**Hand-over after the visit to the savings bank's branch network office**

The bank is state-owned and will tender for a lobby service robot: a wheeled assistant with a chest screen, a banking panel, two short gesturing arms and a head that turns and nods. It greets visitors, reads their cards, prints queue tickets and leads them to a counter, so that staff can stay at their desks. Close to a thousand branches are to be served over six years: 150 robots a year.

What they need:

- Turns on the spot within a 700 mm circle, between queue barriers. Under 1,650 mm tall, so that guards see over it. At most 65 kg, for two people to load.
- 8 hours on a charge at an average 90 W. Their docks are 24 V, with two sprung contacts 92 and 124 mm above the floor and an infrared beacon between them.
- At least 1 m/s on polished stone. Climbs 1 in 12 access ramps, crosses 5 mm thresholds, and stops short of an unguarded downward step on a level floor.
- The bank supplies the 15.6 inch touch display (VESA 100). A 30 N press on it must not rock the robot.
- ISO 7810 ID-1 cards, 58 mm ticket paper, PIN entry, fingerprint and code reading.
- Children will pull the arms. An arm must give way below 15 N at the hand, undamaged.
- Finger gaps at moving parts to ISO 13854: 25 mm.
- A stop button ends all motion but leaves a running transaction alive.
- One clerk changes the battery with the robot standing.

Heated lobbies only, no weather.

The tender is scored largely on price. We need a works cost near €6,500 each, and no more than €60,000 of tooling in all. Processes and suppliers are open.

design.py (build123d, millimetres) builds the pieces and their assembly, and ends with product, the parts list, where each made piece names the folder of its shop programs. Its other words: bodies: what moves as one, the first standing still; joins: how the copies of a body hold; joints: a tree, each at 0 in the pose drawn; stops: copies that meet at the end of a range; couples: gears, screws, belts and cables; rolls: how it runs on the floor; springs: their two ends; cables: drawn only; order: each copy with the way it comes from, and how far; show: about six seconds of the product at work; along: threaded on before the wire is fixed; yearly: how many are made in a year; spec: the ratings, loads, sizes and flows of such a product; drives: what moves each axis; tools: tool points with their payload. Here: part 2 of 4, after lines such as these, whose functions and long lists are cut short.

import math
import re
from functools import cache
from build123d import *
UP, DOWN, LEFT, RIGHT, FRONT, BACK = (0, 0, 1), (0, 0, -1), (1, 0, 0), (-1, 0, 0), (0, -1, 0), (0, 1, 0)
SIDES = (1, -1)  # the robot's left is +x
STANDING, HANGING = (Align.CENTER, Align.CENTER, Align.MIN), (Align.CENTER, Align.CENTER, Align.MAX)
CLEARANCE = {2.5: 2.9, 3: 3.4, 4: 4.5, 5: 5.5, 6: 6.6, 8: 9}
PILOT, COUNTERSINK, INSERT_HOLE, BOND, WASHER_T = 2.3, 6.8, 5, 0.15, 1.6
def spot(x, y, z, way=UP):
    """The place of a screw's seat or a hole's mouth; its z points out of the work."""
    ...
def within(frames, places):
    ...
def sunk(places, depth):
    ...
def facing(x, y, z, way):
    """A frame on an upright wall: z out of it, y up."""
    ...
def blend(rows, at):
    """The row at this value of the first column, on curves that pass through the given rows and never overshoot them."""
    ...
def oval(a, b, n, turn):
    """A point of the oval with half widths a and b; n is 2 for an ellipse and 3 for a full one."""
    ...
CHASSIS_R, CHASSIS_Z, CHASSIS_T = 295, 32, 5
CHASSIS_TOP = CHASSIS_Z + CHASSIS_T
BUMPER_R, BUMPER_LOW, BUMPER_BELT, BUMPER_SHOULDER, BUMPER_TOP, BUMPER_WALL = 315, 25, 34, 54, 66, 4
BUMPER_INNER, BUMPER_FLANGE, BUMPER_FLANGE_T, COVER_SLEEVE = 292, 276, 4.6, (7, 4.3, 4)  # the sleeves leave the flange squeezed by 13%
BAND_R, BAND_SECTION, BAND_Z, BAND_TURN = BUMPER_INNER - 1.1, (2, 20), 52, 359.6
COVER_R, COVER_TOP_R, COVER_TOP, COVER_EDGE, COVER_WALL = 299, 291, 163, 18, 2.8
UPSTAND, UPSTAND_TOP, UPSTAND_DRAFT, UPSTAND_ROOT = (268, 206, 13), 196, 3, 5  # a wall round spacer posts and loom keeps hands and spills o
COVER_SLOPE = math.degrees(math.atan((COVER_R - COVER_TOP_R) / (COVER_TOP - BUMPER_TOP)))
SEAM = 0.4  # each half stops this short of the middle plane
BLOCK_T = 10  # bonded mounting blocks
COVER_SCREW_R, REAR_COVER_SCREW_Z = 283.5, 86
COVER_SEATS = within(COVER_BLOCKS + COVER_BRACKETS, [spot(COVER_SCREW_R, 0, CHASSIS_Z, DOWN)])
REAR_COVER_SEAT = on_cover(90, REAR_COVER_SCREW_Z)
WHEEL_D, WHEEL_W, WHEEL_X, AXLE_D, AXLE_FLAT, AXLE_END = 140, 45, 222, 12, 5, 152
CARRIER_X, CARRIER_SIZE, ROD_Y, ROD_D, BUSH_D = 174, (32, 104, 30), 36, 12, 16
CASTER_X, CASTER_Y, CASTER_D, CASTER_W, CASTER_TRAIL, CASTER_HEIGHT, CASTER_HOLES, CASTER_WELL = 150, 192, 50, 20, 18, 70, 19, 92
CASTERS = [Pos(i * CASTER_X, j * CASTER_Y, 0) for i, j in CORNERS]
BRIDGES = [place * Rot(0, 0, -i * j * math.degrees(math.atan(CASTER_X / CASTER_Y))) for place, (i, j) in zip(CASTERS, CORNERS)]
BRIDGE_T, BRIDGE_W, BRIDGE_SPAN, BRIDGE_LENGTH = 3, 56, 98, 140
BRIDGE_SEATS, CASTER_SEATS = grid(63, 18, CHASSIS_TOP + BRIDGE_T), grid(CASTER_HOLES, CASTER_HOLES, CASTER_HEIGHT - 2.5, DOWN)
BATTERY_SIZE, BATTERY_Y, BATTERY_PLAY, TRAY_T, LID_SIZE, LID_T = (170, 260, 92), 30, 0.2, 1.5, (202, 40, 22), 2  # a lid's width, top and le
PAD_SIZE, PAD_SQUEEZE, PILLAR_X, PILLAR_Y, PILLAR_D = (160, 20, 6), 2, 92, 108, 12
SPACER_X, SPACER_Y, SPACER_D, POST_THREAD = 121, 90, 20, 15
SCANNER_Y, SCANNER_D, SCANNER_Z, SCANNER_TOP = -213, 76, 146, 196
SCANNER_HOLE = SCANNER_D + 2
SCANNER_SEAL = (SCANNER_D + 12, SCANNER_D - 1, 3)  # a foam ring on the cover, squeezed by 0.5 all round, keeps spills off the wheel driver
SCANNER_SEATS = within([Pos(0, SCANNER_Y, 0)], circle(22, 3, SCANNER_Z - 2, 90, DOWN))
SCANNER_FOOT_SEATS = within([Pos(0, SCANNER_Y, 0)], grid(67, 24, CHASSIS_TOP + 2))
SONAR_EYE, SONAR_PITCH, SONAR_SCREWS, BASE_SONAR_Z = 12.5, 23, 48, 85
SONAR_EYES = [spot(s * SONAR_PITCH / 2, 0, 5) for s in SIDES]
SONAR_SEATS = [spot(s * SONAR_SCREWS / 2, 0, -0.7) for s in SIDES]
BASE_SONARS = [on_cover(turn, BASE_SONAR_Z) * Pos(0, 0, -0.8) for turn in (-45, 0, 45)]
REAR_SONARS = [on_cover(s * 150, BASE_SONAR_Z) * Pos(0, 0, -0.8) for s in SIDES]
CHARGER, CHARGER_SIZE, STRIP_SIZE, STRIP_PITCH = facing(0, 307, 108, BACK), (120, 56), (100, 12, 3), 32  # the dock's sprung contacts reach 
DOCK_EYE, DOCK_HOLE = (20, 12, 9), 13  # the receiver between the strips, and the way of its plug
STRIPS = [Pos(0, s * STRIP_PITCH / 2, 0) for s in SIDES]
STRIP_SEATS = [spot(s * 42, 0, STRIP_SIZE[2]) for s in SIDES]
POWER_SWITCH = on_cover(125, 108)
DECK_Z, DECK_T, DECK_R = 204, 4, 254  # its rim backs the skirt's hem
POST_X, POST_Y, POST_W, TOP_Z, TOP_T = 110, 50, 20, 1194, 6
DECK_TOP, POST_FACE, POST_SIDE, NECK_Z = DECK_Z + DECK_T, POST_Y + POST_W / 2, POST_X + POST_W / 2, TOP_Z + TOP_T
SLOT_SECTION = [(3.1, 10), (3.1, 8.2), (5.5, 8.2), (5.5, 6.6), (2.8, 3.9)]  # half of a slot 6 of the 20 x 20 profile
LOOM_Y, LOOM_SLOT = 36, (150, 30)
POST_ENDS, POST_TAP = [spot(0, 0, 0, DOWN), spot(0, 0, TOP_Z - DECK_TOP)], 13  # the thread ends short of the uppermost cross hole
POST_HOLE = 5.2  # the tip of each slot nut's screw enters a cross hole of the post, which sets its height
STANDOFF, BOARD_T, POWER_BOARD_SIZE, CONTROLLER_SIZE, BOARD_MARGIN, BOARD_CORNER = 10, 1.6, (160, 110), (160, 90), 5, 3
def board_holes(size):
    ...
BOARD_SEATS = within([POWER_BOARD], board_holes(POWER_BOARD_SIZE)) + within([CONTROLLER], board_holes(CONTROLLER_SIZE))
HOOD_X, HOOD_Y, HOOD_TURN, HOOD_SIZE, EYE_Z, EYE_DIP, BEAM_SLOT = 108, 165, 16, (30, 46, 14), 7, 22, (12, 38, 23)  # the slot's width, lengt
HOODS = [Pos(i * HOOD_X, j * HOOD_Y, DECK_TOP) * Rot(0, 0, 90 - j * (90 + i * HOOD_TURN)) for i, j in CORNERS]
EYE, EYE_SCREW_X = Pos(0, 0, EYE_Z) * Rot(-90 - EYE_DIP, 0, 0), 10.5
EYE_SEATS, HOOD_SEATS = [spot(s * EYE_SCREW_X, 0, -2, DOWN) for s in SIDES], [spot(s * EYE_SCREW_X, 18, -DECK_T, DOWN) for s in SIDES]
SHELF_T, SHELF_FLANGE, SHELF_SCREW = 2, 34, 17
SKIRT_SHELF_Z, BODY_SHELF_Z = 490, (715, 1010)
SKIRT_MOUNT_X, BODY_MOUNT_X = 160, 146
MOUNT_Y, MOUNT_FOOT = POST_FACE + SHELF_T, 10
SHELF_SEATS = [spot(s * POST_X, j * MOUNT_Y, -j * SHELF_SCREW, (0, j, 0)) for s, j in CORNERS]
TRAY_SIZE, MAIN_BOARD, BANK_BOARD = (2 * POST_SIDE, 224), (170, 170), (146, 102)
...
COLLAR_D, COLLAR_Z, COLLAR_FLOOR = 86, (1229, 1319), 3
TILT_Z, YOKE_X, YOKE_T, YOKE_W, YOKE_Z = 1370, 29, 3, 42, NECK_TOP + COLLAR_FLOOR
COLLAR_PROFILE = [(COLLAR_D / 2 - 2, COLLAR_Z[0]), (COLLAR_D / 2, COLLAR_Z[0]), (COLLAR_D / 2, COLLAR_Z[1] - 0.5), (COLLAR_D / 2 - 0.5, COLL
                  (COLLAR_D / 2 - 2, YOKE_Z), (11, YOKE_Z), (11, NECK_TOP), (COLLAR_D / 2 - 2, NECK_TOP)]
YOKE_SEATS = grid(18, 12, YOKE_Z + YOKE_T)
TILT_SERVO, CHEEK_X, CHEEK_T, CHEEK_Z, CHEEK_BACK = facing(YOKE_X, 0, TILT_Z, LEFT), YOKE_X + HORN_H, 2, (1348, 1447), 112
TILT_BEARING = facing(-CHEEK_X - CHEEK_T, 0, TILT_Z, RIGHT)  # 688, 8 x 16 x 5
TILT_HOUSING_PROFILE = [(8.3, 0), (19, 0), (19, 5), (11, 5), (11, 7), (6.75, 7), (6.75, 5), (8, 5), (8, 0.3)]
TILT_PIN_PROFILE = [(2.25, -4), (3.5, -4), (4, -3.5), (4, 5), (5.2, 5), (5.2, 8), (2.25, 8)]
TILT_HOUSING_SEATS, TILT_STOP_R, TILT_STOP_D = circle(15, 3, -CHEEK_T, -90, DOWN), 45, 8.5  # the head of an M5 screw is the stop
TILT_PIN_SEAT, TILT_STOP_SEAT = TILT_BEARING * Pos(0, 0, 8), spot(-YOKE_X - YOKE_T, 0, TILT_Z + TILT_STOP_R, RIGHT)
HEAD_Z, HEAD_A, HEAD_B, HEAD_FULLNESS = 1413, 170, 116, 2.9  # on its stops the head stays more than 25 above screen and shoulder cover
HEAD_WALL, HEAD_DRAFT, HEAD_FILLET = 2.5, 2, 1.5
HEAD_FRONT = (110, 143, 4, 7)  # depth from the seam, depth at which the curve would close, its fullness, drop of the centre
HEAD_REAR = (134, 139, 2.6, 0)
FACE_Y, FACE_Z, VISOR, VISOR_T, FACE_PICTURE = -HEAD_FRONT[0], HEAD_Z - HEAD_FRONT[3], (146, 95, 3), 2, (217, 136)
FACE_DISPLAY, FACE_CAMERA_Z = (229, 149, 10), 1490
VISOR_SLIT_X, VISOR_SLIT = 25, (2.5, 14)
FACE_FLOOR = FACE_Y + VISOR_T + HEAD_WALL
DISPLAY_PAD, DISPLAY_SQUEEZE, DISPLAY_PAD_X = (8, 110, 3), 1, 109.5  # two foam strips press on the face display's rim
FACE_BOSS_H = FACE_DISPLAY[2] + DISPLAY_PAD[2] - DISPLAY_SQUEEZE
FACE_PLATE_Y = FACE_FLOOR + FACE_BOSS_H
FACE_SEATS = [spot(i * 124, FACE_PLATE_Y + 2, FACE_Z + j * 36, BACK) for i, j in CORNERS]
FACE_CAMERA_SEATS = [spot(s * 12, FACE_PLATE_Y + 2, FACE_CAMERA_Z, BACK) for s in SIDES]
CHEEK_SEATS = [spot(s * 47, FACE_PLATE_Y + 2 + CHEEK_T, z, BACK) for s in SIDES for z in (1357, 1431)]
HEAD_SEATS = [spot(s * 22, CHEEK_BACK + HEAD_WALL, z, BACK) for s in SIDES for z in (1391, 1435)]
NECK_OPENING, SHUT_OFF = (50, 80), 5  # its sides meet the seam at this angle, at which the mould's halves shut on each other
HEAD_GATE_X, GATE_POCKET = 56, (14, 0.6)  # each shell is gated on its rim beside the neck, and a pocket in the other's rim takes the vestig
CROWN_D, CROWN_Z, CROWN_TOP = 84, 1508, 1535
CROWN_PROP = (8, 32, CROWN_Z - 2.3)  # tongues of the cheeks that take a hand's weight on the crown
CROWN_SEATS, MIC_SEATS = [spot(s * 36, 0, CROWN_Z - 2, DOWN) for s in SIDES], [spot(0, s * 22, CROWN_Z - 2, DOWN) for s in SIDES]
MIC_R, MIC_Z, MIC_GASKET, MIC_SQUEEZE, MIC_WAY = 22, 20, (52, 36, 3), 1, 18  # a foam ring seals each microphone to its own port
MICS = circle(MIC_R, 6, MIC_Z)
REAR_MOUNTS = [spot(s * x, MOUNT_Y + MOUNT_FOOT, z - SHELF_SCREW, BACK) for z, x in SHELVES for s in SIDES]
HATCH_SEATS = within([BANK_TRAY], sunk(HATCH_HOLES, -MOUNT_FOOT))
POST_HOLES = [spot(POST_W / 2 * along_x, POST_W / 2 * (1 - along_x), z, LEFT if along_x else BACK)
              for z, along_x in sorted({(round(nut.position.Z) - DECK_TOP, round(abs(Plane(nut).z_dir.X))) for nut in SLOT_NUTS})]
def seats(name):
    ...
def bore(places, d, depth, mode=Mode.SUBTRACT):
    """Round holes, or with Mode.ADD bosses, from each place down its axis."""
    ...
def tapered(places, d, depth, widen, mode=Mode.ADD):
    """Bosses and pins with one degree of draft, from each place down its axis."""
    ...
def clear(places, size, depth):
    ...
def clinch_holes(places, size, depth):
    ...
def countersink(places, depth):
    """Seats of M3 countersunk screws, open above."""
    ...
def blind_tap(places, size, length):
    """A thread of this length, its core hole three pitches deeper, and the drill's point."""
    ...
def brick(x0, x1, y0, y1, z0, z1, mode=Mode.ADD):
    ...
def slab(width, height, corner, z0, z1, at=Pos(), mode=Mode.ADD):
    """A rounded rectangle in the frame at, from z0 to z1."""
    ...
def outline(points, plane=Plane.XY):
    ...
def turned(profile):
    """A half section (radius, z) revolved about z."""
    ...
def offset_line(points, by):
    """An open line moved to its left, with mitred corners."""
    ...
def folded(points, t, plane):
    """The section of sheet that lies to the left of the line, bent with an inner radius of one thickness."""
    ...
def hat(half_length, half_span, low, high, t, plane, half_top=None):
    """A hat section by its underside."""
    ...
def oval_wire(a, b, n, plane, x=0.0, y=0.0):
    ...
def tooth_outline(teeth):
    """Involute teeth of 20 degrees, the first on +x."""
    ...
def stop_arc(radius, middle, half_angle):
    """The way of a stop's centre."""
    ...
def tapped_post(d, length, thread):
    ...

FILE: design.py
def make_battery_pad():
    with BuildPart() as pad:
        slab(*PAD_SIZE[:2], 3, 0, PAD_SIZE[2])
    return pad.part


def circuit_board(size):
    with BuildPart() as board:
        slab(*size, BOARD_CORNER, 0, BOARD_T)
        bore(board_holes(size), 3.2, BOARD_T)
    return board.part


def make_power_board():
    return circuit_board(POWER_BOARD_SIZE)


def make_base_controller():
    return circuit_board(CONTROLLER_SIZE)


def make_scanner_bracket():
    with BuildPart() as bracket:
        extrude(hat(75, 56, CHASSIS_TOP, SCANNER_Z - 2, 2, Plane.XZ.offset(-SCANNER_Y), 40), 36, both=True)
        clear(SCANNER_SEATS, 3, 2)
        clear(SCANNER_FOOT_SEATS, 4, 2)
    return bracket.part


def make_spacer_post():
    return tapped_post(SPACER_D, DECK_Z - CHASSIS_TOP, 6)


BUMPER_HOLLOW = [(BUMPER_INNER + BUMPER_WALL, CHASSIS_TOP), (BUMPER_INNER + BUMPER_WALL, BUMPER_TOP - BUMPER_WALL), (COVER_R + 1.5, BUMPER_TOP - BUMPER_WALL),
                 (BUMPER_R - BUMPER_WALL, BUMPER_SHOULDER - 2), (BUMPER_R - BUMPER_WALL, BUMPER_LOW)]


def make_bumper_ring():
    """A hollow rubber hood over the switch strip; the covers' blocks and brackets clamp its flange to the chassis."""
    with BuildPart() as ring:
        with BuildSketch(Plane.XZ) as section:
            Polygon((BUMPER_FLANGE, CHASSIS_TOP), *BUMPER_HOLLOW, (BUMPER_R - 2, BUMPER_LOW), (BUMPER_R, BUMPER_BELT), (BUMPER_R, BUMPER_SHOULDER), (COVER_R + 3, BUMPER_TOP),
                    (BUMPER_INNER, BUMPER_TOP), (BUMPER_INNER, CHASSIS_TOP + BUMPER_FLANGE_T), (BUMPER_FLANGE, CHASSIS_TOP + BUMPER_FLANGE_T), align=None)
            fillet(section.vertices().sort_by_distance((BUMPER_R, BUMPER_SHOULDER))[0], 6)
        revolve(axis=Axis.Z)
        bore(COVER_SEATS, COVER_SLEEVE[0], CHASSIS_T + BUMPER_FLANGE_T)
        for bridge in BRIDGES:  # the flange is notched for the casters
            slab(BRIDGE_LENGTH + 4, BRIDGE_W + 4, 2, CHASSIS_Z, CHASSIS_TOP + 10, bridge, Mode.SUBTRACT)
        bore(within(CASTERS, [spot(0, 0, CHASSIS_TOP + 10)]), CASTER_WELL, 15)
    return ring.part


def make_bumper_band():
    """A steel hoop behind the switch strip, so that a touch squeezes the strip anywhere between the cover's blocks."""
    with BuildPart() as band:
        with BuildSketch(Plane.XZ):
            with Locations((BAND_R, BAND_Z)):
                Rectangle(*BAND_SECTION)
        revolve(axis=Axis.Z, revolution_arc=BAND_TURN)
    return band.part


@cache
def cover_body(depth=0.0, low=BUMPER_TOP):
    """The base cover as a solid, this far under its skin."""
    slope, inset = math.tan(math.radians(COVER_SLOPE)), depth / math.cos(math.radians(COVER_SLOPE))
    with BuildPart() as drum:
        with BuildSketch(Plane.XZ) as section:
            Polygon((0, low), (COVER_R - inset + (BUMPER_TOP - low) * slope, low), (COVER_TOP_R - inset + depth * slope, COVER_TOP - depth), (0, COVER_TOP - depth), align=None)
            fillet(section.vertices().sort_by_distance((COVER_TOP_R, COVER_TOP))[0], COVER_EDGE - depth)
        revolve(axis=Axis.Z)
    return drum.part


@cache
def cover_form(depth=0.0, low=BUMPER_TOP, top=UPSTAND_TOP):
    """The drum with its upstand."""
    width, length, corner = UPSTAND
    grow, level = COVER_WALL - depth + (UPSTAND_TOP - top) * math.tan(math.radians(UPSTAND_DRAFT)), COVER_TOP - depth
    with BuildPart() as form:
        add(cover_body(depth, low))
        with BuildSketch(Plane.XY.offset(top)):
            RectangleRounded(width + 2 * grow, length + 2 * grow, corner + grow)
        extrude(amount=level - 1 - top, taper=-UPSTAND_DRAFT)
        fillet(form.faces().filter_by(Plane.XY).sort_by(Axis.Z)[1].inner_wires()[0].edges(), UPSTAND_ROOT + depth)
    return form.part


def cover_half(keep):
    add(cover_form())
    add(cover_form(COVER_WALL, BUMPER_TOP - 10, UPSTAND_TOP + 10), mode=Mode.SUBTRACT)
    brick(-400, 400, keep * SEAM, keep * 400, 0, 300, Mode.INTERSECT)


def sonar_holes(frames, turn=0):
    bore(within(frames, SONAR_EYES), SONAR_EYE, 12)
    countersink([seat * Rot(0, 0, turn) for seat in within(frames, SONAR_SEATS)], 6)


def make_front_base_cover():
    with BuildPart() as cover:
        cover_half(-1)
        bore([spot(0, SCANNER_Y, COVER_TOP)], SCANNER_HOLE, 5)
        sonar_holes(BASE_SONARS)
    return cover.part


def make_scanner_seal():
    outside, inside, thick = SCANNER_SEAL
    with BuildPart() as seal:
        turned([(inside / 2, 0), (outside / 2, 0), (outside / 2, thick), (inside / 2, thick)])
    return seal.part


def make_rear_base_cover():
    """It is screwed to its brackets from outside, and slides straight back."""
    with BuildPart() as cover:
        cover_half(1)
        bore(within([CHARGER], STRIPS), 8, 25)
        bore([CHARGER], DOCK_HOLE, 25)
        bore(sunk([POWER_SWITCH], -2), 16.2, 8)
        clear(seats("Rear cover screw"), 4, 4)
        sonar_holes(REAR_SONARS)
    return cover.part


COVER_FOOT = spot(COVER_SCREW_R, 0, CHASSIS_TOP + COVER_SLEEVE[2], DOWN)


def cover_post(gap):
    """It stands on a sleeve in the bumper's flange and reaches over the bumper to the cover's wall."""
    wall = lambda z: COVER_R - COVER_WALL - gap - (z - BUMPER_TOP) * math.tan(math.radians(COVER_SLOPE))
    foot, knee, top, inner, outer = COVER_FOOT.position.Z, BUMPER_TOP + 1, BUMPER_TOP + 50, COVER_SCREW_R - 6.5, BAND_R - BAND_SECTION[0] / 2 - 0.4
    extrude(outline([(inner, foot), (outer, foot), (outer, knee), (wall(knee), knee), (wall(top), top), (wall(top) - 6, top), (inner, knee)], Plane.XZ), BLOCK_T / 2, both=True)


def make_cover_block():
    with BuildPart() as block:
        cover_post(BOND + 0.1)
        bore([COVER_FOOT], INSERT_HOLE, 11)
    return block.part


def make_cover_bracket():
    with BuildPart() as bracket:
        cover_post(0.06)
        blind_tap([COVER_FOOT], 4, 10)
        bore([REAR_COVER_SEAT], 4, 22)
    return bracket.part


def make_charging_block():
    with BuildPart() as block:
        slab(*CHARGER_SIZE, 10, -20, 0, CHARGER)
        add(cover_body(-BOND), mode=Mode.SUBTRACT)
        bore(seats("Strip insert"), 4, 7)
        bore(within([CHARGER], STRIPS), 8, 20)
        slab(DOCK_EYE[0] + 2 * BOND, DOCK_EYE[1] + 2 * BOND, 1, -DOCK_EYE[2], 0, CHARGER, Mode.SUBTRACT)
        bore([CHARGER], DOCK_HOLE, 20)
    return block.part


def make_charging_strip():
    with BuildPart() as strip:
        slab(*STRIP_SIZE[:2], STRIP_SIZE[1] / 2, 0, STRIP_SIZE[2])
        countersink(STRIP_SEATS, STRIP_SIZE[2])
    return strip.part


# ================================================================ frame

def loom_slot(z0, z1):
    slab(*LOOM_SLOT, LOOM_SLOT[1] / 2, z0, z1, Pos(0, LOOM_Y), Mode.SUBTRACT)


def make_deck():
    with BuildPart() as deck:
        bore([spot(0, 0, DECK_TOP)], 2 * DECK_R, DECK_T, Mode.ADD)
        loom_slot(DECK_Z, DECK_TOP)
        for k in range(-4, 5):  # air inlets
            slab(8, 70, 4, DECK_Z, DECK_TOP, Pos(18 * k, -105), Mode.SUBTRACT)
        clear(seats("Deck screw"), 6, DECK_T)
        clear(seats("Post foot screw"), 5, DECK_T)
        clinch_holes(BOARD_SEATS, 3, STANDOFF + BOARD_T)
        clear(seats("Hood screw"), 3, DECK_T)
        for hood in HOODS:
            slab(*BEAM_SLOT[:2], 3, -DECK_T, 0, hood * Pos(0, BEAM_SLOT[2]), Mode.SUBTRACT)
    return deck.part


def make_sensor_hood():
    """It aims a floor sensor, and covers the deck's slot."""
    width, length, height = HOOD_SIZE
    face = lambda z: (z - EYE_Z) * math.tan(math.radians(EYE_DIP))
    with BuildPart() as hood:
        extrude(outline([(face(0), 0), (length, 0), (length, 3), (length / 2, height - 4), (face(height), height)], Plane.YZ), width / 2, both=True)
        slab(BEAM_SLOT[0], 30, 1, -1, length, EYE * Pos(0, 11), Mode.SUBTRACT)
        bore(within([EYE], EYE_SEATS), PILOT, 10.5)
        bore(HOOD_SEATS, PILOT, 11)
    return hood.part


def post_section():
    """Corners of the 20 x 20 slotted profile."""
    side = [(-9, 10), *[(-x, y) for x, y in SLOT_SECTION], *SLOT_SECTION[::-1], (9, 10)]
    return [point for turn in (lambda x, y: (x, y), lambda x, y: (y, -x), lambda x, y: (-x, -y), lambda x, y: (-y, x)) for point in (turn(*p) for p in side)][::-1]


def make_frame_post():
    with BuildPart() as post:
        extrude(outline(post_section()), TOP_Z - DECK_TOP, UP)
        bore([spot(0, 0, 0, DOWN)], 4.2, TOP_Z - DECK_TOP)
        bore(POST_ENDS, 5, POST_TAP)
        bore(POST_HOLES, POST_HOLE, POST_W)
    return post.part


def shelf(mount_x, converters):
    """A Z section between the posts; its flanges reach out to the shells' blocks."""
    with BuildPart() as sheet:
        extrude(folded([(-MOUNT_Y, SHELF_FLANGE), (-MOUNT_Y, -SHELF_T / 2), (POST_FACE, -SHELF_T / 2), (POST_FACE, -SHELF_FLANGE)], SHELF_T, Plane.YZ), mount_x + 7, both=True)
        for side in SIDES:
            brick(side * (POST_X - POST_W / 2 - 2), side * 200, -100, 100, -7, 7, Mode.SUBTRACT)
        loom_slot(-SHELF_T, SHELF_T)
        clear(SHELF_SEATS, 5, SHELF_T)
        clear([spot(s * mount_x, -POST_FACE, SHELF_SCREW, BACK) for s in SIDES], 4, SHELF_T)
        clinch_holes(shelf_nuts(mount_x) + converters, 4, SHELF_T)
    return sheet.part


def shelf_nuts(mount_x):
    return [spot(s * mount_x, MOUNT_Y, -SHELF_SCREW, BACK) for s in SIDES]


CONVERTER_NUTS = within([Pos(0, 0, -SKIRT_SHELF_Z)], sunk(seats("Converter screw"), 3))


def make_skirt_shelf():
    return shelf(SKIRT_MOUNT_X, CONVERTER_NUTS)


def make_body_shelf():
    return shelf(BODY_MOUNT_X, [])


def make_computer_tray():
    """Its upper edge is left flat, so that plugs reach the mini-ITX board's row of ports."""
    width, height = TRAY_SIZE
    with BuildPart() as tray:
        extrude(folded([(-height / 2, 20), (-height / 2, 0), (height / 2 - 6, 0)], TRAY_T, Plane.YZ), width / 2, both=True)
        for side in SIDES:
            brick(side * (POST_X - POST_W / 2 - 4), side * width, 6 - height / 2, -height, -1, 30, Mode.SUBTRACT)
        clear(TRAY_SEATS, 5, TRAY_T)
        clinch_holes(HATCH_HOLES + MAIN_HOLES + BANK_HOLES, 3, BOARD_T)
    return tray.part


def make_fan_plate():
    with BuildPart() as plate:
        slab(2 * POST_SIDE, FAN_SIZE[1] + 8, 6, 0, 2)
        bore(FANS, FAN_SIZE[0] - 4, 2)
        clinch_holes(within(FANS, FAN_SEATS), 4, FAN_SIZE[2] + 2)
        clear(FAN_PLATE_SEATS, 5, 2)
    return plate.part


def make_top_plate():
    with BuildPart() as plate:
        slab(2 * POST_SIDE, 2 * POST_FACE, 6, TOP_Z, NECK_Z)
        slab(86, 60, 8, TOP_Z, NECK_Z, Pos(0, 48))
        bore([spot(0, 0, NECK_Z)], 34, TOP_T)
        way = stop_arc(STOP_R, 270, PAN_RANGE + PAN_OVERRUN)
        with BuildSketch(Plane.XY.offset(TOP_Z)):  # the stop pin swings in this sector
            add(Face(Wire([Edge.make_line((0, 0), way @ 0), way, Edge.make_line(way @ 1, (0, 0))])))
            offset(amount=STOP_D / 2 + STOP_PLAY)
        extrude(amount=TOP_T, dir=UP, mode=Mode.SUBTRACT)
        clear(seats("Post top screw"), 5, TOP_T)
        bore(NECK_SEATS + CAP_SEATS + PAN_BRACKET_SEATS, 4, 12)
    return plate.part


def make_screen_bracket():
    """A hat section whose web leans with the screen; two lips close its ends, and keep hands out of the body."""
    half, root_y, back, reach = SCREEN_BRACKET_W / 2, -POST_FACE - 12, -SCREEN_SIZE[2], SCREEN_WEB_H / 2 - 5
    low, high = SCREEN_BRACKET_Z
    ends = [(SCREEN * Pos(0, s * reach, back - 10)).position for s in SIDES]
    upper, lower = [(s * (SCREEN_WEB_H / 2 + length * math.cos(math.radians(bend))), back - length * math.sin(math.radians(bend))) for s, (length, bend) in zip(SIDES, SCREEN_LIPS)]
    with BuildPart() as bracket:
        extrude(SCREEN * folded([(half, back - 10), (half, back), (-half, back), (-half, back - 10)], 2, Plane.XZ), reach, both=True)
        extrude(SCREEN * folded([upper, (SCREEN_WEB_H / 2, back), (-SCREEN_WEB_H / 2, back), lower], 2, Plane.YZ), half - 5, both=True)
        side = extrude(outline([*[(end.Y, end.Z) for end in ends], (root_y, low), (root_y, high)], Plane.YZ.offset(half - 2)), 2, LEFT)
        foot = extrude(folded([(POST_SIDE, -POST_FACE), (half - 2, -POST_FACE), (half - 2, root_y)], 2, Plane.XY.offset(low)), high - low, UP)
        mirror([side, foot], Plane.YZ)
        clear(seats("VESA screw"), 4, 2)
        clear(SCREEN_BRACKET_SEATS, 5, 2)
        slab(*SCREEN_PORT, 8, back - 3, back + 1, SCREEN, Mode.SUBTRACT)
    return bracket.part


# ================================================================ body skin

@cache
def torso_half(depth=0.0, past=6):
    """The front half of the body as a solid, this far under the skin; it runs past the seam and both ends."""
    sections = []
    for z in range(170, 1250, 25):
        points = [torso_point(z, -past + (180 + 2 * past) * i / 24, depth) for i in range(25)]
        sections.append(Wire([Edge.make_spline(points, parameters=list(range(25))), Edge.make_line(points[-1], points[0])]))
    return Solid.make_loft(sections)


def dent_section(floor, depth, radii=()):
    """What lies in front of a floor that is given from the top down."""
    line = offset_line(floor, depth)
    section = outline([*line, (-300, line[-1].Y), (-300, line[0].Y)])
    for corner, radius in zip(line[1:], radii):
        section = section.fillet_2d(radius + depth, [section.vertices().sort_by_distance(corner)[0]])
    return Plane.YZ * section


def dent(floor, depth, radii=()):
    return Solid.extrude(Pos(-300, 0, 0) * dent_section(floor, depth, radii), (600, 0, 0))


def scoop_step(depth):
    """A solid whose side crosses the skin along the scoop's rim."""
    def rim(angle):
        u, v = oval(1, 1, 6, angle)
        return SCOOP_Z[0] + SCOOP_Z[1] * v, 90 - u * (SCOOP_TURN[0] - SCOOP_TURN[1] * v)

    slope, inner, outer = math.radians(SCOOP_STEP), [], []
    for angle in range(-90, 270, 6):
        normal = torso_normal(*rim(angle))
        outward = (torso_skin(*rim(angle + 0.1)) - torso_skin(*rim(angle - 0.1))).cross(normal).normalized()
        rising = outward * math.cos(slope) + normal * math.sin(slope)
        middle = torso_skin(*rim(angle)) + (outward * math.sin(slope) - normal * math.cos(slope)) * depth
        inner.append(middle - rising * 24)
        outer.append(middle + rising * 9)
    rings = [[Vector(p.X, -110, p.Z) for p in inner], inner, outer, [Vector(p.X, -290, p.Z) for p in outer]]
    return Solid.make_loft([Wire([Edge.make_spline(ring, periodic=True, parameters=list(range(len(ring) + 1)))]) for ring in rings], ruled=True)


@cache
def front_body(depth=0.0, past=6):
    section = dent_section(SCOOP, depth, (40,))
    flanks = [Solid.revolve(Pos(s * SCOOP_FLAT, 0, 0) * section, 75, Axis((s * SCOOP_FLAT, SCOOP_AXIS, 0), (0, 0, s))) for s in SIDES]
    room = Solid.extrude(Pos(-SCOOP_FLAT, 0, 0) * section, (2 * SCOOP_FLAT, 0, 0)).fuse(*flanks)
    return torso_half(depth, past).cut(room & scoop_step(depth))


def light_way(cutter):
    with BuildSketch(Plane.XZ) as way:
        for a, b in zip(LIGHT_PATH, LIGHT_PATH[1:]):
            SlotCenterPoint(((a[0] + b[0]) / 2, (a[1] + b[1]) / 2), b, cutter)
    return way.sketch


def through_front(points, d):
    bore([facing(x, -300, z, FRONT) * Rot(0, 0, 35) for x, z in points], d, 280)

def shell_edges(play):
    """Trims a half shell at seam, hem and top, and notches it for light guides and shoulder shafts."""
    brick(-300, 300, -300, -SEAM, HEM_Z, SHELL_TOP, Mode.INTERSECT)
    notch = extrude(light_way(LIGHT_CUTTER), LIGHT_W / 2 + play, FRONT, mode=Mode.SUBTRACT)
    mirror(notch, Plane.YZ, mode=Mode.SUBTRACT)
    bore(sunk(SHOULDERS, SHOULDER_X - ARM_SCREW_X), SHAFT_HOLE, 62)


def make_front_shell():
    with BuildPart() as shell:
        add(front_body())
        add(front_body(SHELL_WALL, 9), mode=Mode.SUBTRACT)
        shell_edges(LIGHT_PLAY[0])
        panel_prism(0, Mode.SUBTRACT)
        with BuildSketch(Plane.XZ):
            with Locations((0, SCREEN_WINDOW_Z)):
                RectangleRounded(*SCREEN_WINDOW)
        extrude(amount=300, mode=Mode.SUBTRACT)
        through_front([*GRILLE, *[(s * DEPTH_MICS, DEPTH_Z) for s in SIDES]], GRILLE_HOLE)
        for x, d in DEPTH_EYES:
            through_front([(x, DEPTH_Z)], d)
        sonar_holes(SKIRT_SONARS, 270)
        bore(sunk([ROUND_SONAR], -2), ROUND_SONAR_D, 8)
        countersink(within([ROUND_SONAR], ROUND_SONAR_SEATS), 6)
    return shell.part


def make_rear_shell():
    """Built facing the front, like its hatch; both are turned half round when placed."""
    with BuildPart() as shell:
        add(torso_half())
        add(torso_half(SHELL_WALL, 9), mode=Mode.SUBTRACT)
        shell_edges(LIGHT_PLAY[1])
        with BuildSketch(Plane.XZ):
            with Locations((0, HATCH_Z)):
                RectangleRounded(HATCH_SIZE[0] + 2, HATCH_SIZE[1] + 2, HATCH_CORNER + 1)
            with Locations(*FAN_VENTS):
                SlotOverall(*VENT_SLOT)
        extrude(amount=300, mode=Mode.SUBTRACT)
        through_front([(seat.position.X, seat.position.Z) for seat in REAR_MOUNTS], ACCESS_HOLE)
        through_front([(0, STOP_BUTTON.position.Z)], STOP_HOLE)
    return shell.part


def make_rear_hatch():
    with BuildPart() as hatch:
        slab(*HATCH_SIZE, HATCH_CORNER, 50, 200, facing(0, 0, HATCH_Z, FRONT))
        add(torso_half(), mode=Mode.INTERSECT)
        add(torso_half(SHELL_WALL, 9), mode=Mode.SUBTRACT)
        with BuildSketch(Plane.XZ):
            with Locations(*HATCH_VENTS):
                SlotOverall(*VENT_SLOT)
        extrude(amount=300, mode=Mode.SUBTRACT)
        through_front([(seat.position.X, seat.position.Z) for seat in HATCH_SEATS], ACCESS_HOLE)
    return hatch.part


def flank_lean(z, turn=16):
    """The angle by which a block is turned about its screw, so that its edge lies flat on the flaring wall."""
    normal = torso_normal(z, turn)
    return round(math.degrees(math.atan2(normal.Z, normal.X)), 1)


def wall_line(z, inside, pivot=0, lean=0):
    """The part of the shell's inner face that passes the test, as x and depth from the seam, in a plane that rises by lean from x = pivot at this height."""
    point = lambda z, turn: torso_point(z, turn / 2, SHELL_WALL + BOND * (0.8 if lean else 1 / 3))
    points = [point(z + (point(z, turn).X - pivot) * math.tan(math.radians(lean)), turn) for turn in range(180)]
    return [(pivot + (p.X - pivot) / math.cos(math.radians(lean)), -p.Y) for p in points if inside(p.X, -p.Y)]


def bonded_block(corners, wall):
    """A block cut from sheet: straight corners, closed by an arc along the wall."""
    edges = [Edge.make_line(a, b) for a, b in zip([wall[-1], *corners], [*corners, wall[0]])]
    extrude(Face(Wire([*edges, Edge.make_three_point_arc(wall[0], wall[len(wall) // 2], wall[-1])])), BLOCK_T / 2, both=True)


def shell_block(z, mount_x, hole):
    wall = wall_line(z, lambda x, y: 30 < y < MOUNT_Y + MOUNT_FOOT, mount_x, flank_lean(z))
    with BuildPart() as block:
        bonded_block([(mount_x + 8, MOUNT_Y + MOUNT_FOOT), (mount_x - 8, MOUNT_Y + MOUNT_FOOT), (mount_x - 8, MOUNT_Y), (mount_x + 8, MOUNT_Y), (mount_x + 8, wall[0][1])], wall)
        bore([spot(mount_x, MOUNT_Y, 0, FRONT)], hole, MOUNT_FOOT)
    return block.part


def make_front_skirt_block():
    return shell_block(SKIRT_SHELF_Z + SHELF_SCREW, SKIRT_MOUNT_X, INSERT_HOLE)


def make_rear_skirt_block():
    return shell_block(SKIRT_SHELF_Z - SHELF_SCREW, SKIRT_MOUNT_X, CLEARANCE[4])


def make_front_body_block():
    return shell_block(PANEL_Z, BODY_MOUNT_X, INSERT_HOLE)


def make_rear_body_block():
    return shell_block(PANEL_Z, BODY_MOUNT_X, CLEARANCE[4])


SEAM_TAB_X = round(torso_point(SEAM_TAB_Z, 0, SHELL_WALL).X)


def make_seam_tab():
    """Bonded to the front shell with its step at the seam; its tongue keeps the rear shell flush."""
    length, tongue, play = SEAM_TAB
    wall = wall_line(SEAM_TAB_Z, lambda x, y: SEAM < y < length, SEAM_TAB_X, flank_lean(SEAM_TAB_Z, 4))
    x, y = wall[0]
    with BuildPart() as tab:
        bonded_block([(x - 12, wall[-1][1]), (x - 12, -tongue), (x - 3, -tongue), (x - play - 0.5, 6 - tongue), (x - play, y)], wall)
    return tab.part


def make_hatch_leg():
    x, foot = HATCH_HOLES[0].position.X, POST_FACE + TRAY_T
    wall = wall_line(HATCH_Z, lambda u, y: x + 6 < u < x + 30)
    with BuildPart() as leg:
        bonded_block([(wall[-1][0], foot + MOUNT_FOOT), (x - 7, foot + MOUNT_FOOT), (x - 7, foot), (x + 16, foot), (x + 16, wall[0][1] - 16)], wall)
        bore([spot(x, foot, 0, FRONT)], CLEARANCE[3], MOUNT_FOOT)
    return leg.part


def flank(inset, low, high):
    return Edge.make_spline([(blend(TORSO, z)[0] - inset, 0, z) for k in range(13) for z in [low + (high - low) * k / 12]])


def flank_band(outer, inner, low, high):
    a, b = flank(outer, low, high), flank(inner, low, high)
    return Face(Wire([a, Edge.make_line(a @ 1, b @ 1), b, Edge.make_line(b @ 0, a @ 0)]))


def make_light_guide():
    with BuildPart() as guide:
        extrude(flank_band(-2, 6, LIGHT_Z[0] - 30, LIGHT_Z[-1] + 30), LIGHT_W / 2, BACK, both=True)
        extrude(light_way(LIGHT_CUTTER - 0.6), LIGHT_W, both=True, mode=Mode.INTERSECT)
    return guide.part


def make_speaker_ring():
    with BuildPart() as ring:
        bore(sunk([SPEAKER], -20), 92, 20, Mode.ADD)
        add(torso_half(SHELL_WALL + BOND, 9), mode=Mode.INTERSECT)
        bore(sunk([SPEAKER], -20), 76, 20)
        bore(seats("Speaker screw"), PILOT, 10.5)
    return ring.part


def cap_body(inset, drop):
    a, b, n = TORSO[-1][1:]
    return Solid.make_loft([oval_wire(a - step - inset, b - step - inset, n, Plane.XY.offset(z - drop)) for z, step in CAP])


def make_shoulder_cover():
    a, b, n = TORSO[-1][1:]
    with BuildPart() as cover:
        add(cap_body(0, 0))
        add(cap_body(CAP_WALL / 2, CAP_WALL), mode=Mode.SUBTRACT)
        lip = Plane.XY.offset(SHELL_TOP - 6)
        extrude(Face(oval_wire(a - 5, b - 5, n, lip), [oval_wire(a - 7, b - 7, n, lip)]), 13.5, UP)
        bore(sunk(CAP_SEATS, CAP_SEATS[0].position.Z - CAP[-1][0] + 1), 13, CAP[-1][0] - 1 - NECK_Z, Mode.ADD)
        bore(sunk(CAP_SEATS, -40), 8.5, 40)
        clear(CAP_SEATS, 4, 4)
        bore([spot(0, 0, CAP[-1][0])], COLLAR_D + 4, 5)
    return cover.part


# ================================================================ banking panel and chest screen

def panel_outline(grow):
    with BuildSketch(Plane.XZ.offset(60)) as edge:
        with Locations((0, PANEL_Z)):
            Rectangle(PANEL_W + 2 * grow, PANEL_H + 2 * grow)
        for end, corner in zip((0, -1), PANEL_CORNERS):
            fillet(edge.vertices().group_by(Axis.Y)[end], corner + grow)
    return edge.sketch


def panel_prism(grow, mode=Mode.ADD):
    extrude(panel_outline(grow), 140, FRONT, mode=mode)


def make_panel_frame():
    """Bonded behind the shell's opening; it carries fascia and depth camera."""
    with BuildPart() as frame:
        panel_prism(9)
        slab(2 * DEPTH_MICS + 16, 44, 6, 60, 200, facing(0, 0, DEPTH_Z + 8, FRONT))
        panel_prism(-12, Mode.SUBTRACT)
        add(torso_half(SHELL_WALL + FRAME_T, 12), mode=Mode.SUBTRACT)
        for seat in seats("Panel insert"):
            x, y, z = seat.position
            brick(x - math.copysign(5.5, x), x + math.copysign(14, x), y - 22, y + 9, z - 12, z + 12)
        bore(sunk(seats("Depth camera screw"), EAR_T), 7, 12, Mode.ADD)
        add(dent(FASCIA_RECESS, FASCIA_WALL + 0.5), mode=Mode.SUBTRACT)
        add(torso_half(SHELL_WALL + BOND, 9), mode=Mode.INTERSECT)
        bore(sunk(PANEL_SEATS, -20), 9.8, 24)
        bore(seats("Panel insert"), 4, 8)
        bore(seats("Depth camera screw"), PILOT, 10.5)
        for x, d in DEPTH_EYES:
            bore([spot(x, -150, DEPTH_Z, FRONT)], d + 1, 25)
    return frame.part


def pocket(size, grow, ramp=None):
    """A pocket of the fascia with one degree of draft and rounded corners, grown by this much; a ramp takes the place of its lowest wall."""
    x0, x1, z0, z1, depth = size
    z0 -= 10 * bool(ramp)
    with BuildPart() as room:
        with BuildSketch(Plane(facing((x0 + x1) / 2, FASCIA_Y - 1, (z0 + z1) / 2, BACK))):
            RectangleRounded(x1 - x0 + 2 * grow, z1 - z0 + 2 * grow, 2.5 + grow)
        extrude(amount=depth + grow + 1, taper=1)
        if ramp:
            split(bisect_by=ramp.offset(-grow))
        floors = [face for face in room.faces().filter_by(GeomType.PLANE) if face.normal_at().Y > 0.1]
        fillet([edge for face in floors for edge in face.edges() if edge.center().Y > FASCIA_Y], FASCIA_FILLET + grow)
    return room.part


def fascia_pockets(grow):
    return [pocket(PIN_POCKET, grow, Plane(PIN_PAD_PLACE)), pocket(FINGER_POCKET, grow)]


@cache
def fascia_body(behind):
    """All that lies behind the fascia's face, or behind its back, where the walls of recess and pockets stand on rounded roots."""
    with BuildPart() as body:
        add(torso_half(SHELL_WALL, 9) if behind else torso_half())
        add(dent(FASCIA_RECESS, FASCIA_WALL * behind, [FASCIA_FILLET] * 2), mode=Mode.SUBTRACT)
        if behind:
            fillet(body.faces().sort_by(SortBy.AREA)[-1].inner_wires()[0].edges(), FASCIA_FILLET)
            for walls in fascia_pockets(FASCIA_WALL):
                add(walls, mode=Mode.SUBTRACT)
                fillet(body.edges(Select.NEW), FASCIA_FILLET)
    return body.part


def fascia_bosses():
    with BuildPart() as bosses:
        tapered(sunk(unit_seats(*FASCIA_UNITS), EAR_T), 5.8, -EAR_Z - 2, 1)
        tapered([seat * Pos(0, 0, -4) * Rot(180, 0, 0) for seat in PANEL_SEATS], 8.8, 11, 1)
        add(torso_half(SHELL_WALL / 2, 12), mode=Mode.INTERSECT)
    return bosses.part


def fascia_pilots():
    with BuildPart() as pilots:
        tapered(sunk(unit_seats(*FASCIA_UNITS), EAR_T), PILOT + 0.1, -EAR_Z - BOSS_FLOOR, -1)
    return pilots.part


def fascia_openings():
    with BuildPart() as openings:
        add(fascia_pockets(0))
        for name, (width, height), corner in (("Ticket printer", PRINTER_FACE, 2), ("Code scanner", SCAN_FACE, 11), ("Fingerprint reader", FINGER_FACE, 1)):
            slab(width + 0.6, height + 0.6, corner, -FASCIA_WALL - 0.2, 2, UNITS[name][0])
        slab(*CARD_SLOT, 1, -FASCIA_WALL - 0.2, 1, UNITS["Card reader"][0])
        slab(*TAP_FIELD, 3, -0.8, 1, UNITS["Contactless reader"][0])
        bore(sunk([UNITS["Panel camera"][0]], -1), LENS_D + 0.5, FASCIA_WALL + 1.2, Mode.ADD)
        bore(sunk(PANEL_LAMPS, -5), 3.1, 5, Mode.ADD)
        tapered([seat * Rot(180, 0, 0) for seat in PANEL_SEATS], 6, 20, 1)
        bore(PANEL_SEATS, CLEARANCE[3], 4.5, Mode.ADD)
    return openings.part


def make_fascia():
    with BuildPart() as fascia:
        panel_prism(-PANEL_GAP)
        add(fascia_body(False), mode=Mode.INTERSECT)
        add(fascia_body(True), mode=Mode.SUBTRACT)
        add(fascia_bosses())
        add(fascia_pilots(), mode=Mode.SUBTRACT)
        add(fascia_openings(), mode=Mode.SUBTRACT)
        bore([PIN_PAD_PLACE], PIN_PORT, FASCIA_WALL)
        clear(seats("PIN pad screw"), 3, FASCIA_WALL)
    return fascia.part


@cache
def screen_body(depth=0.0, front=0.0):
    """The screen's housing as a solid, this far under its skin; it narrows toward the back."""
    width, height, deep = SCREEN_SIZE
    inset = depth - front * math.tan(math.radians(SCREEN_DRAFT))
    with BuildPart() as tub:
        with BuildSketch(Plane.XY.offset(front)):
            RectangleRounded(width - 2 * inset, height - 2 * inset, SCREEN_CORNER - inset)
        extrude(amount=depth - deep - front, taper=SCREEN_DRAFT)
        fillet(tub.faces().sort_by(Axis.Z)[0].edges(), 6.5 - depth)
    return tub.part


def make_screen_housing():
    with BuildPart() as housing:
        add(screen_body())
        add(screen_body(SCREEN_WALL, 8), mode=Mode.SUBTRACT)
        clear(VESA_SEATS, 4, 6)
        slab(*SCREEN_PORT, 8, -SCREEN_SIZE[2], -10, mode=Mode.SUBTRACT)
    return housing.part


def make_screen_bezel():
    with BuildPart() as bezel:
        slab(SCREEN_SIZE[0] - 2 * SCREEN_WALL - 1, SCREEN_SIZE[1] - 2 * SCREEN_WALL - 1, SCREEN_CORNER - SCREEN_WALL - 0.5, -BEZEL_T, 0)
        slab(PICTURE[0] + 1, PICTURE[1] + 1, 0.5, -BEZEL_T, 0, mode=Mode.SUBTRACT)
    return bezel.part


# ================================================================ shoulders and arms

def make_shoulder_plate():
    half, (low, high) = SHOULDER_SPAN / 2, SHOULDER_PLATE_Y
    line = [(-POST_FACE, SHOULDER_SET), (-half, SHOULDER_SET), (-half, 0), (half, 0), (half, SHOULDER_SET), (POST_FACE, SHOULDER_SET)]
    with BuildPart() as plate:
        extrude(folded(line, SHOULDER_PLATE_T, Plane.XZ.offset(-low)), high - low, BACK)
        bore([spot(0, 0, SHOULDER_PLATE_T)], SHOULDER_PILOT, SHOULDER_PLATE_T)
        countersink(sunk(SERVO_TAPS, -SHOULDER_PLATE_T), SHOULDER_PLATE_T)
        clear(SHOULDER_PLATE_SEATS, 5, SHOULDER_PLATE_T)
        bore(SHOULDER_HOUSING_SEATS, 3, 9)
    return plate.part


def make_shoulder_shaft():
    """A bearing is pressed on from each end by its inner ring, before the shaft meets housing or servo."""
    with BuildPart() as shaft:
        turned(SHOULDER_SHAFT_PROFILE)
        brick(-10, 10, SHOULDER_STOP_SEAT.position.Y, -12, *SHOULDER_BEARING_Z, Mode.SUBTRACT)
        bore([SHOULDER_STOP_SEAT], 5, 20)
        bore([spot(6, 0, ARM_SCREW_X - SHOULDER_X, LEFT)], 4, 12)
    return shaft.part


def make_shoulder_housing():
    """Shaft and bearings slide in up to the lip, with retaining compound, and a clip holds them."""
    with BuildPart() as housing:
        turned(SHOULDER_HOUSING_PROFILE)
        clear(SHOULDER_HOUSING_SEATS, 3, 5.5)
        bore(STOP_WINDOW_ENDS, STOP_WINDOW, 8)
        slab(2 * STOP_WINDOW, STOP_WINDOW, STOP_WINDOW, 7, 20, facing(0, 0, SHOULDER_STOP_Z, FRONT), Mode.SUBTRACT)
    return housing.part


def make_clutch_hub():
    """It grips the shaft through a tolerance ring, which slips at 3 N m, half of what stalls the servo."""
    with BuildPart() as hub:
        turned(CLUTCH_PROFILE)
        with Locations((0, 0, CLUTCH_PROFILE[0][1])):
            for turn in (45, -45):
                Box(2 * HORN_D, *DOG_SLOT, rotation=(0, 0, turn), align=STANDING, mode=Mode.SUBTRACT)
    return hub.part


@cache
def arm_body(side, depth=0.0):
    """The whole arm as a solid, this far under its skin; the sections close up toward its round ends."""
    low, high, sections = ARM[0][0], ARM[-1][0], []
    for k in range(25):
        z = low + (high - low) * (1 - math.cos(math.pi * k / 24)) / 2
        x, y, a, b = blend(ARM, z)
        sections.append(oval_wire(a - depth, b - 1.15 * depth, ARM_FULLNESS, Plane.XY.offset(z + depth * math.cos(math.pi * k / 24)), side * x, y))
    return Solid.make_loft(sections)


def elbow(side):
    x, y = blend(ARM, ELBOW_Z)[:2]
    return Pos(side * x, y, ELBOW_Z) * Rot(-ELBOW_BEND, 0, 0)


def spigot(side, inset, z0, z1, mode=Mode.ADD):
    extrude(Face(oval_wire(SPIGOT[0] - inset, SPIGOT[1] - inset, 2, Plane(elbow(side)).offset(z0))), z1 - z0, Plane(elbow(side)).z_dir, mode=mode)


def upper_arm(side):
    mouth, seat = spot(side * (SHAFT_END - 45), 0, SHOULDER_Z, (-side, 0, 0)), ARM_SEATS[side < 0]
    with BuildPart() as room:
        add(arm_body(side, ARM_WALL))
        split(bisect_by=Plane(elbow(side)).offset(SPIGOT[2] - 1))
        bore([mouth], 22, 80)
        bore(sunk([seat], -50), 13, 57)
    with BuildPart() as arm:
        add(arm_body(side))
        split(bisect_by=Plane(elbow(side)))
        add(room.part, mode=Mode.SUBTRACT)
        spigot(side, -BOND, -1, SPIGOT[2], Mode.SUBTRACT)
        bore([mouth], 10.2, 45)
        bore(sunk([seat], -50), 8, 50)
        clear([seat], 4, 25)
    return arm.part


def forearm(side):
    with BuildPart() as room:
        add(arm_body(side, ARM_WALL))
        split(bisect_by=Plane(elbow(side)).offset(-ELBOW_GAP - ARM_WALL), keep=Keep.BOTTOM)
    with BuildPart() as arm:
        add(arm_body(side))
        split(bisect_by=Plane(elbow(side)).offset(-ELBOW_GAP), keep=Keep.BOTTOM)
        spigot(side, 0, -2, SPIGOT[2] - 1)
        spigot(side, 2, -5, SPIGOT[2], Mode.SUBTRACT)
        add(room.part, mode=Mode.SUBTRACT)
    return arm.part


def make_left_upper_arm():
    return upper_arm(1)


def make_right_upper_arm():
    with BuildPart() as arm:
        mirror(upper_arm(1), Plane.YZ)
    return arm.part


def make_left_forearm():
    return forearm(1)


def make_right_forearm():
    with BuildPart() as arm:
        mirror(forearm(1), Plane.YZ)
    return arm.part


# ================================================================ neck

def make_neck_housing():
    with BuildPart() as housing:
        turned(NECK_HOUSING_PROFILE)
        clear(within([Pos(0, 0, -NECK_Z)], NECK_SEATS), 4, 5)
    return housing.part


def make_neck_spacer():
    with BuildPart() as spacer:
        turned(NECK_SPACER_PROFILE)
    return spacer.part


def make_inner_spacer():
    with BuildPart() as spacer:
        turned(INNER_SPACER_PROFILE)
    return spacer.part


NECK_TAPS = within([Pos(0, 0, -NECK_Z)], sunk(YOKE_SEATS, YOKE_T + COLLAR_FLOOR))


def make_neck_shaft():
    with BuildPart() as shaft:
        turned(NECK_SHAFT_PROFILE)
        brick(-10, 10, -20, -NECK_FLAT[0], *NECK_FLAT[1:], Mode.SUBTRACT)
        bore(NECK_TAPS, 4, 6)
    return shaft.part


def make_pan_gear():
    with BuildPart() as gear:
        turned(GEAR_PROFILE)
        extrude(Plane.XY.offset(-20) * tooth_outline(GEAR_TEETH), 50, UP, mode=Mode.INTERSECT)
        bore([spot(0, -20, -5, FRONT)], 5, 10)
        bore([spot(0, -STOP_R, GEAR_W)], STOP_HOLE_D, GEAR_W)
    return gear.part


PINION_HOLES = [Rot(0, 0, -180 / PINION_TEETH) * seat for seat in sunk(HORN_TAPS, HORN_H - GEAR_W)]  # a gap faces the gear's tooth


def make_pan_pinion():
    with BuildPart() as pinion:
        turned(PINION_PROFILE)
        extrude(Plane.XY.offset(-20) * tooth_outline(PINION_TEETH), 50, UP, mode=Mode.INTERSECT)
        clear(PINION_HOLES, 2.5, GEAR_W + 4)
    return pinion.part


def make_pan_bracket():
    low = PAN_SERVO.position.Z
    with BuildPart() as bracket:
        extrude(folded([(-41, TOP_Z - 2), (-23.5, TOP_Z - 2), (-23.5, low), (23.5, low), (23.5, TOP_Z - 2), (41, TOP_Z - 2)], 2, Plane.XZ.offset(-24)), 64, BACK)
        bore(sunk([PAN_SERVO], -2), HORN_HOLE, 2)
        clear(seats("Pan servo screw"), 3, 2)
        clear(PAN_BRACKET_SEATS, 4, 2)  # their play sets the mesh
    return bracket.part


def make_neck_collar():
    with BuildPart() as collar:
        turned(COLLAR_PROFILE)
        clear(YOKE_SEATS, 4, YOKE_T + COLLAR_FLOOR)
    return collar.part


def yoke_leg(side, top):
    line = [(side * 11, YOKE_Z), (side * (YOKE_X + YOKE_T), YOKE_Z), (side * (YOKE_X + YOKE_T), top)]
    extrude(folded(line[::side], YOKE_T, Plane.XZ), YOKE_W / 2, both=True)
    clear(YOKE_SEATS, 4, YOKE_T)


def make_drive_leg():
    with BuildPart() as leg:
        yoke_leg(1, TILT_Z + 19)
        bore(sunk([TILT_SERVO], -YOKE_T), HORN_HOLE, YOKE_T)
        countersink(seats("Tilt servo screw"), YOKE_T)
    return leg.part


def make_bearing_leg():
    with BuildPart() as leg:
        yoke_leg(-1, TILT_Z + TILT_STOP_R + 9)
        clear(seats("Tilt pin nut"), 4, YOKE_T)
        clear([TILT_STOP_SEAT], 5, YOKE_T)
    return leg.part


def make_tilt_housing():
    with BuildPart() as housing:
        turned(TILT_HOUSING_PROFILE)
        bore(TILT_HOUSING_SEATS, 3, 8)
    return housing.part


def make_tilt_pin():
    with BuildPart() as pin:
        turned(TILT_PIN_PROFILE)
    return pin.part


# ================================================================ head

def cheek(side):
    """A Z section from the face plate back to the rear shell's bosses."""
    front, x = FACE_PLATE_Y + 2, side * CHEEK_X
    line = [(x + side * 21, front), (x, front), (x, CHEEK_BACK - CHEEK_T), (x - side * 20, CHEEK_BACK - CHEEK_T)]
    extrude(folded(line[::-side], CHEEK_T, Plane.XY.offset(CHEEK_Z[0])), CHEEK_Z[1] - CHEEK_Z[0], UP)
    brick(x, x + side * CHEEK_T, *CROWN_PROP[:2], CHEEK_Z[1], CROWN_PROP[2])
    bore([spot(side * (CHEEK_X + CHEEK_T), y, sum(CHEEK_Z) / 2, (side, 0, 0)) for y in (-54, 64)], 50, CHEEK_T)
    clear(CHEEK_SEATS, 3, CHEEK_T)
    clinch_holes(HEAD_SEATS, 3, HEAD_WALL + CHEEK_T)


def make_drive_cheek():
    with BuildPart() as plate:
        cheek(1)
        clear(seats("Tilt horn screw"), 2.5, CHEEK_T)
    return plate.part


def make_bearing_cheek():
    with BuildPart() as plate:
        cheek(-1)
        bore([TILT_BEARING], 13.5, CHEEK_T)
        countersink(seats("Tilt housing screw"), CHEEK_T)
        with BuildSketch(Plane(TILT_BEARING)):
            SlotArc(stop_arc(TILT_STOP_R, 90, TILT_RANGE + TILT_OVERRUN), TILT_STOP_D + 2 * STOP_PLAY)
        extrude(amount=CHEEK_T, dir=LEFT, mode=Mode.SUBTRACT)
    return plate.part


def make_face_plate():
    """Clamps the face display, and reaches back over it to carry microphones and crown."""
    with BuildPart() as plate:
        slab(266, 140, 30, 0, 2, facing(0, FACE_PLATE_Y, FACE_Z, BACK))
        extrude(folded([(44, CROWN_Z), (FACE_PLATE_Y, CROWN_Z), (FACE_PLATE_Y, FACE_Z)], 2, Plane.YZ), 44, both=True)
        slab(44, 24, 6, 0, 2, facing(0, FACE_PLATE_Y, FACE_Z, BACK), Mode.SUBTRACT)
        for side in SIDES:
            slab(42, 100, 12, 0, 2, facing(side * 82, FACE_PLATE_Y, FACE_Z, BACK), Mode.SUBTRACT)
        bore([spot(0, 0, CROWN_Z)], MIC_WAY, 2)
        bore([spot(0, FACE_PLATE_Y + 2, FACE_CAMERA_Z, BACK)], 12, 2)
        clear(FACE_SEATS + FACE_CAMERA_SEATS + CROWN_SEATS + MIC_SEATS, 3, 2)
        clinch_holes(CHEEK_SEATS, 3, CHEEK_T + 2)
    return plate.part


def make_display_pad():
    with BuildPart() as pad:
        slab(*DISPLAY_PAD[:2], 1, 0, DISPLAY_PAD[2])
    return pad.part

@cache
def head_body(way, depth=0.0):
    """The front (-1) or rear (1) half of the head as a solid, this far under its skin; it starts a little past the seam."""
    reach, close, fullness, drop = HEAD_FRONT if way < 0 else HEAD_REAR
    end, sections = reach - depth - (VISOR_T if depth and way < 0 else 0), []
    for k in range(17):
        d = -2 - depth + (end + 2 + depth) * math.sin(math.radians(80 * k / 16)) / math.sin(math.radians(80))
        share = (1 - (max(d, 0) / (close - depth)) ** fullness) ** (1 / fullness) - d * math.tan(math.radians(HEAD_DRAFT)) / HEAD_A
        sections.append(oval_wire((HEAD_A - depth) * share, (HEAD_B - depth) * share, HEAD_FULLNESS, Plane.XZ.offset(-way * d), 0, HEAD_Z - drop * (max(d, 0) / reach) ** 4))
    body = Solid.make_loft(sections)
    return body.fillet(HEAD_FILLET, body.faces().sort_by(Axis.Y)[0].edges()) if depth and way < 0 else body


def head_notches(way):
    """The openings for neck and crown, which the seam halves, and the pocket that faces the other shell's gate."""
    a, b = NECK_OPENING
    start = math.atan(b / a * math.tan(math.radians(SHUT_OFF)))
    with BuildPart() as notches:
        with BuildSketch(Plane.XY.offset(HEAD_Z - HEAD_B - 10)):
            with BuildLine():
                end = add(Edge.make_ellipse(a, b, start_angle=math.degrees(start), end_angle=180 - math.degrees(start))).edge()
                for tip in (end @ 0, end @ 1):
                    Line(tip, (math.copysign(a / math.cos(start), tip.X), 0))
                mirror(about=Plane.XZ)
            make_face()
        extrude(amount=40)
        bore([spot(0, 0, HEAD_Z + HEAD_B + 10)], CROWN_D + 1, 30, Mode.ADD)
        with Locations((way * HEAD_GATE_X, 0, HEAD_Z - HEAD_B)):
            Box(GATE_POCKET[0], SEAM + 2 * GATE_POCKET[1], 20)
    return notches.part


def face_bosses():
    with BuildPart() as bosses:
        tapered(sunk(FACE_SEATS, 2), 6, FACE_BOSS_H + 1, 1)
        tapered(sunk(FACE_SEATS, 2), PILOT + 0.1, FACE_BOSS_H, -1, Mode.SUBTRACT)
    return bosses.part


def face_openings():
    with BuildPart() as openings:
        extrude(Face(oval_wire(VISOR[0] + 0.4, VISOR[1] + 0.4, VISOR[2], Plane.XZ.offset(1 - FACE_Y), 0, FACE_Z)), VISOR_T + 1, BACK)
        slab(FACE_PICTURE[0] + 2, FACE_PICTURE[1] + 2, 2, 0, HEAD_WALL + 1, facing(0, FACE_FLOOR, FACE_Z, FRONT))
        bore([spot(0, FACE_FLOOR, FACE_CAMERA_Z, BACK)], 9, HEAD_WALL + 1, Mode.ADD)
    return openings.part


def rear_bosses():
    with BuildPart() as bosses:
        tapered([seat * Pos(0, 0, -HEAD_WALL) * Rot(180, 0, 0) for seat in HEAD_SEATS], 11, HEAD_REAR[0] - CHEEK_BACK - 1.5, 1)
    return bosses.part


def rear_openings():
    with BuildPart() as openings:
        tapered([seat * Rot(180, 0, 0) for seat in HEAD_SEATS], 6.6, 24, 1)
        bore(HEAD_SEATS, CLEARANCE[3], HEAD_WALL, Mode.ADD)
    return openings.part


def head_shell(way, bosses, openings):
    with BuildPart() as shell:
        add(head_body(way))
        add(head_body(way, HEAD_WALL), mode=Mode.SUBTRACT)
        brick(-200, 200, way * SEAM / 2, way * 200, HEAD_Z - 150, HEAD_Z + 150, Mode.INTERSECT)
        add(bosses)
        add([openings, head_notches(way)], mode=Mode.SUBTRACT)
    return shell.part


def make_front_head_shell():
    return head_shell(-1, face_bosses(), face_openings())


def make_rear_head_shell():
    return head_shell(1, rear_bosses(), rear_openings())


def make_visor():
    with BuildPart() as visor:
        extrude(Face(oval_wire(*VISOR, Plane.XY)), VISOR_T, UP)
        for side in SIDES:
            slab(VISOR_SLIT[0], 2 * VISOR_SLIT[1], VISOR_SLIT[0], 0, VISOR_T, Pos(side * VISOR_SLIT_X, -VISOR[1]), Mode.SUBTRACT)
    return visor.part


def make_crown():
    r, height = CROWN_D / 2, CROWN_TOP - CROWN_Z
    with BuildPart() as crown:
        with BuildSketch(Plane.XZ):
            with BuildLine():
                Polyline((0, height), (0, height - 2))
                RadiusArc((0, height - 2), (r - 2, height - 5), 260)
                Polyline((r - 2, height - 5), (r - 2, 0), (r, 0), (r, height - 3.2))
                RadiusArc((r, height - 3.2), (0, height), -280)
            make_face()
        revolve(axis=Axis.Z)
        bosses = within([Pos(0, 0, 2 - CROWN_Z)], CROWN_SEATS)
        bore(bosses, 9, 12, Mode.ADD)
        bore(bosses, PILOT, 9)
        outside, inside, thick = MIC_GASKET
        with BuildSketch(Plane.XY.offset(MIC_Z + thick - MIC_SQUEEZE)):  # the gasket's land
            Circle(outside / 2)
            Circle(inside / 2, mode=Mode.SUBTRACT)
        extrude(amount=3)
        bore(sunk(MICS, MIC_Z - height), 2, 6)  # microphone ports
    return crown.part


def make_microphone_gasket():
    outside, inside, thick = MIC_GASKET
    with BuildPart() as gasket:
        turned([(inside / 2, 0), (outside / 2, 0), (outside / 2, thick), (inside / 2, thick)])
        bore(sunk(MICS, MIC_Z - thick), 3, thick)
    return gasket.part


# ================================================================ bought units, drawn to their outer sizes

SOCKET = (10, 6, 6)


def socket(*places):
    with Locations(*places):
        Box(*SOCKET, align=STANDING)


def make_hub_stator():
    """The axle has one flat, which the carrier's cap clamps; the leads of motor and brake leave through its end."""
    with BuildPart() as stator:
        turned([(0, AXLE_END - WHEEL_X), (AXLE_D / 2 - 0.5, AXLE_END - WHEEL_X), (AXLE_D / 2 - 0.01, AXLE_END - WHEEL_X + 0.5), (AXLE_D / 2 - 0.01, CARRIER_X + CARRIER_SIZE[0] / 2 - WHEEL_X),
                (10, CARRIER_X + CARRIER_SIZE[0] / 2 - WHEEL_X), (10, -13), (50, -13), (50, 13), (0, 13)])
        brick(AXLE_FLAT, 8, -8, 8, AXLE_END - WHEEL_X, CARRIER_X + CARRIER_SIZE[0] / 2 - WHEEL_X, Mode.SUBTRACT)
    return stator.part


def make_hub_wheel():
    with BuildPart() as wheel:
        Cylinder(WHEEL_D / 2, WHEEL_W)
        fillet(wheel.edges().filter_by(GeomType.CIRCLE), 9)
        bore([spot(0, 0, s * WHEEL_W / 2, (0, 0, s)) for s in SIDES], 108, 3)
        bore([spot(0, 0, -WHEEL_W / 2, DOWN)], 20.1, WHEEL_W / 2)
        bore([spot(0, 0, 13.5)], 101, 27)
    return wheel.part


def make_caster_plate():
    with BuildPart() as plate:
        slab(50, 50, 5, CASTER_HEIGHT - 2.5, CASTER_HEIGHT)
        bore([spot(0, 0, CASTER_HEIGHT)], 34, 8, Mode.ADD)
        bore([spot(0, 0, CASTER_HEIGHT)], 10, 14, Mode.ADD)
        clear(CASTER_SEATS, 5, 2.5)
    return plate.part
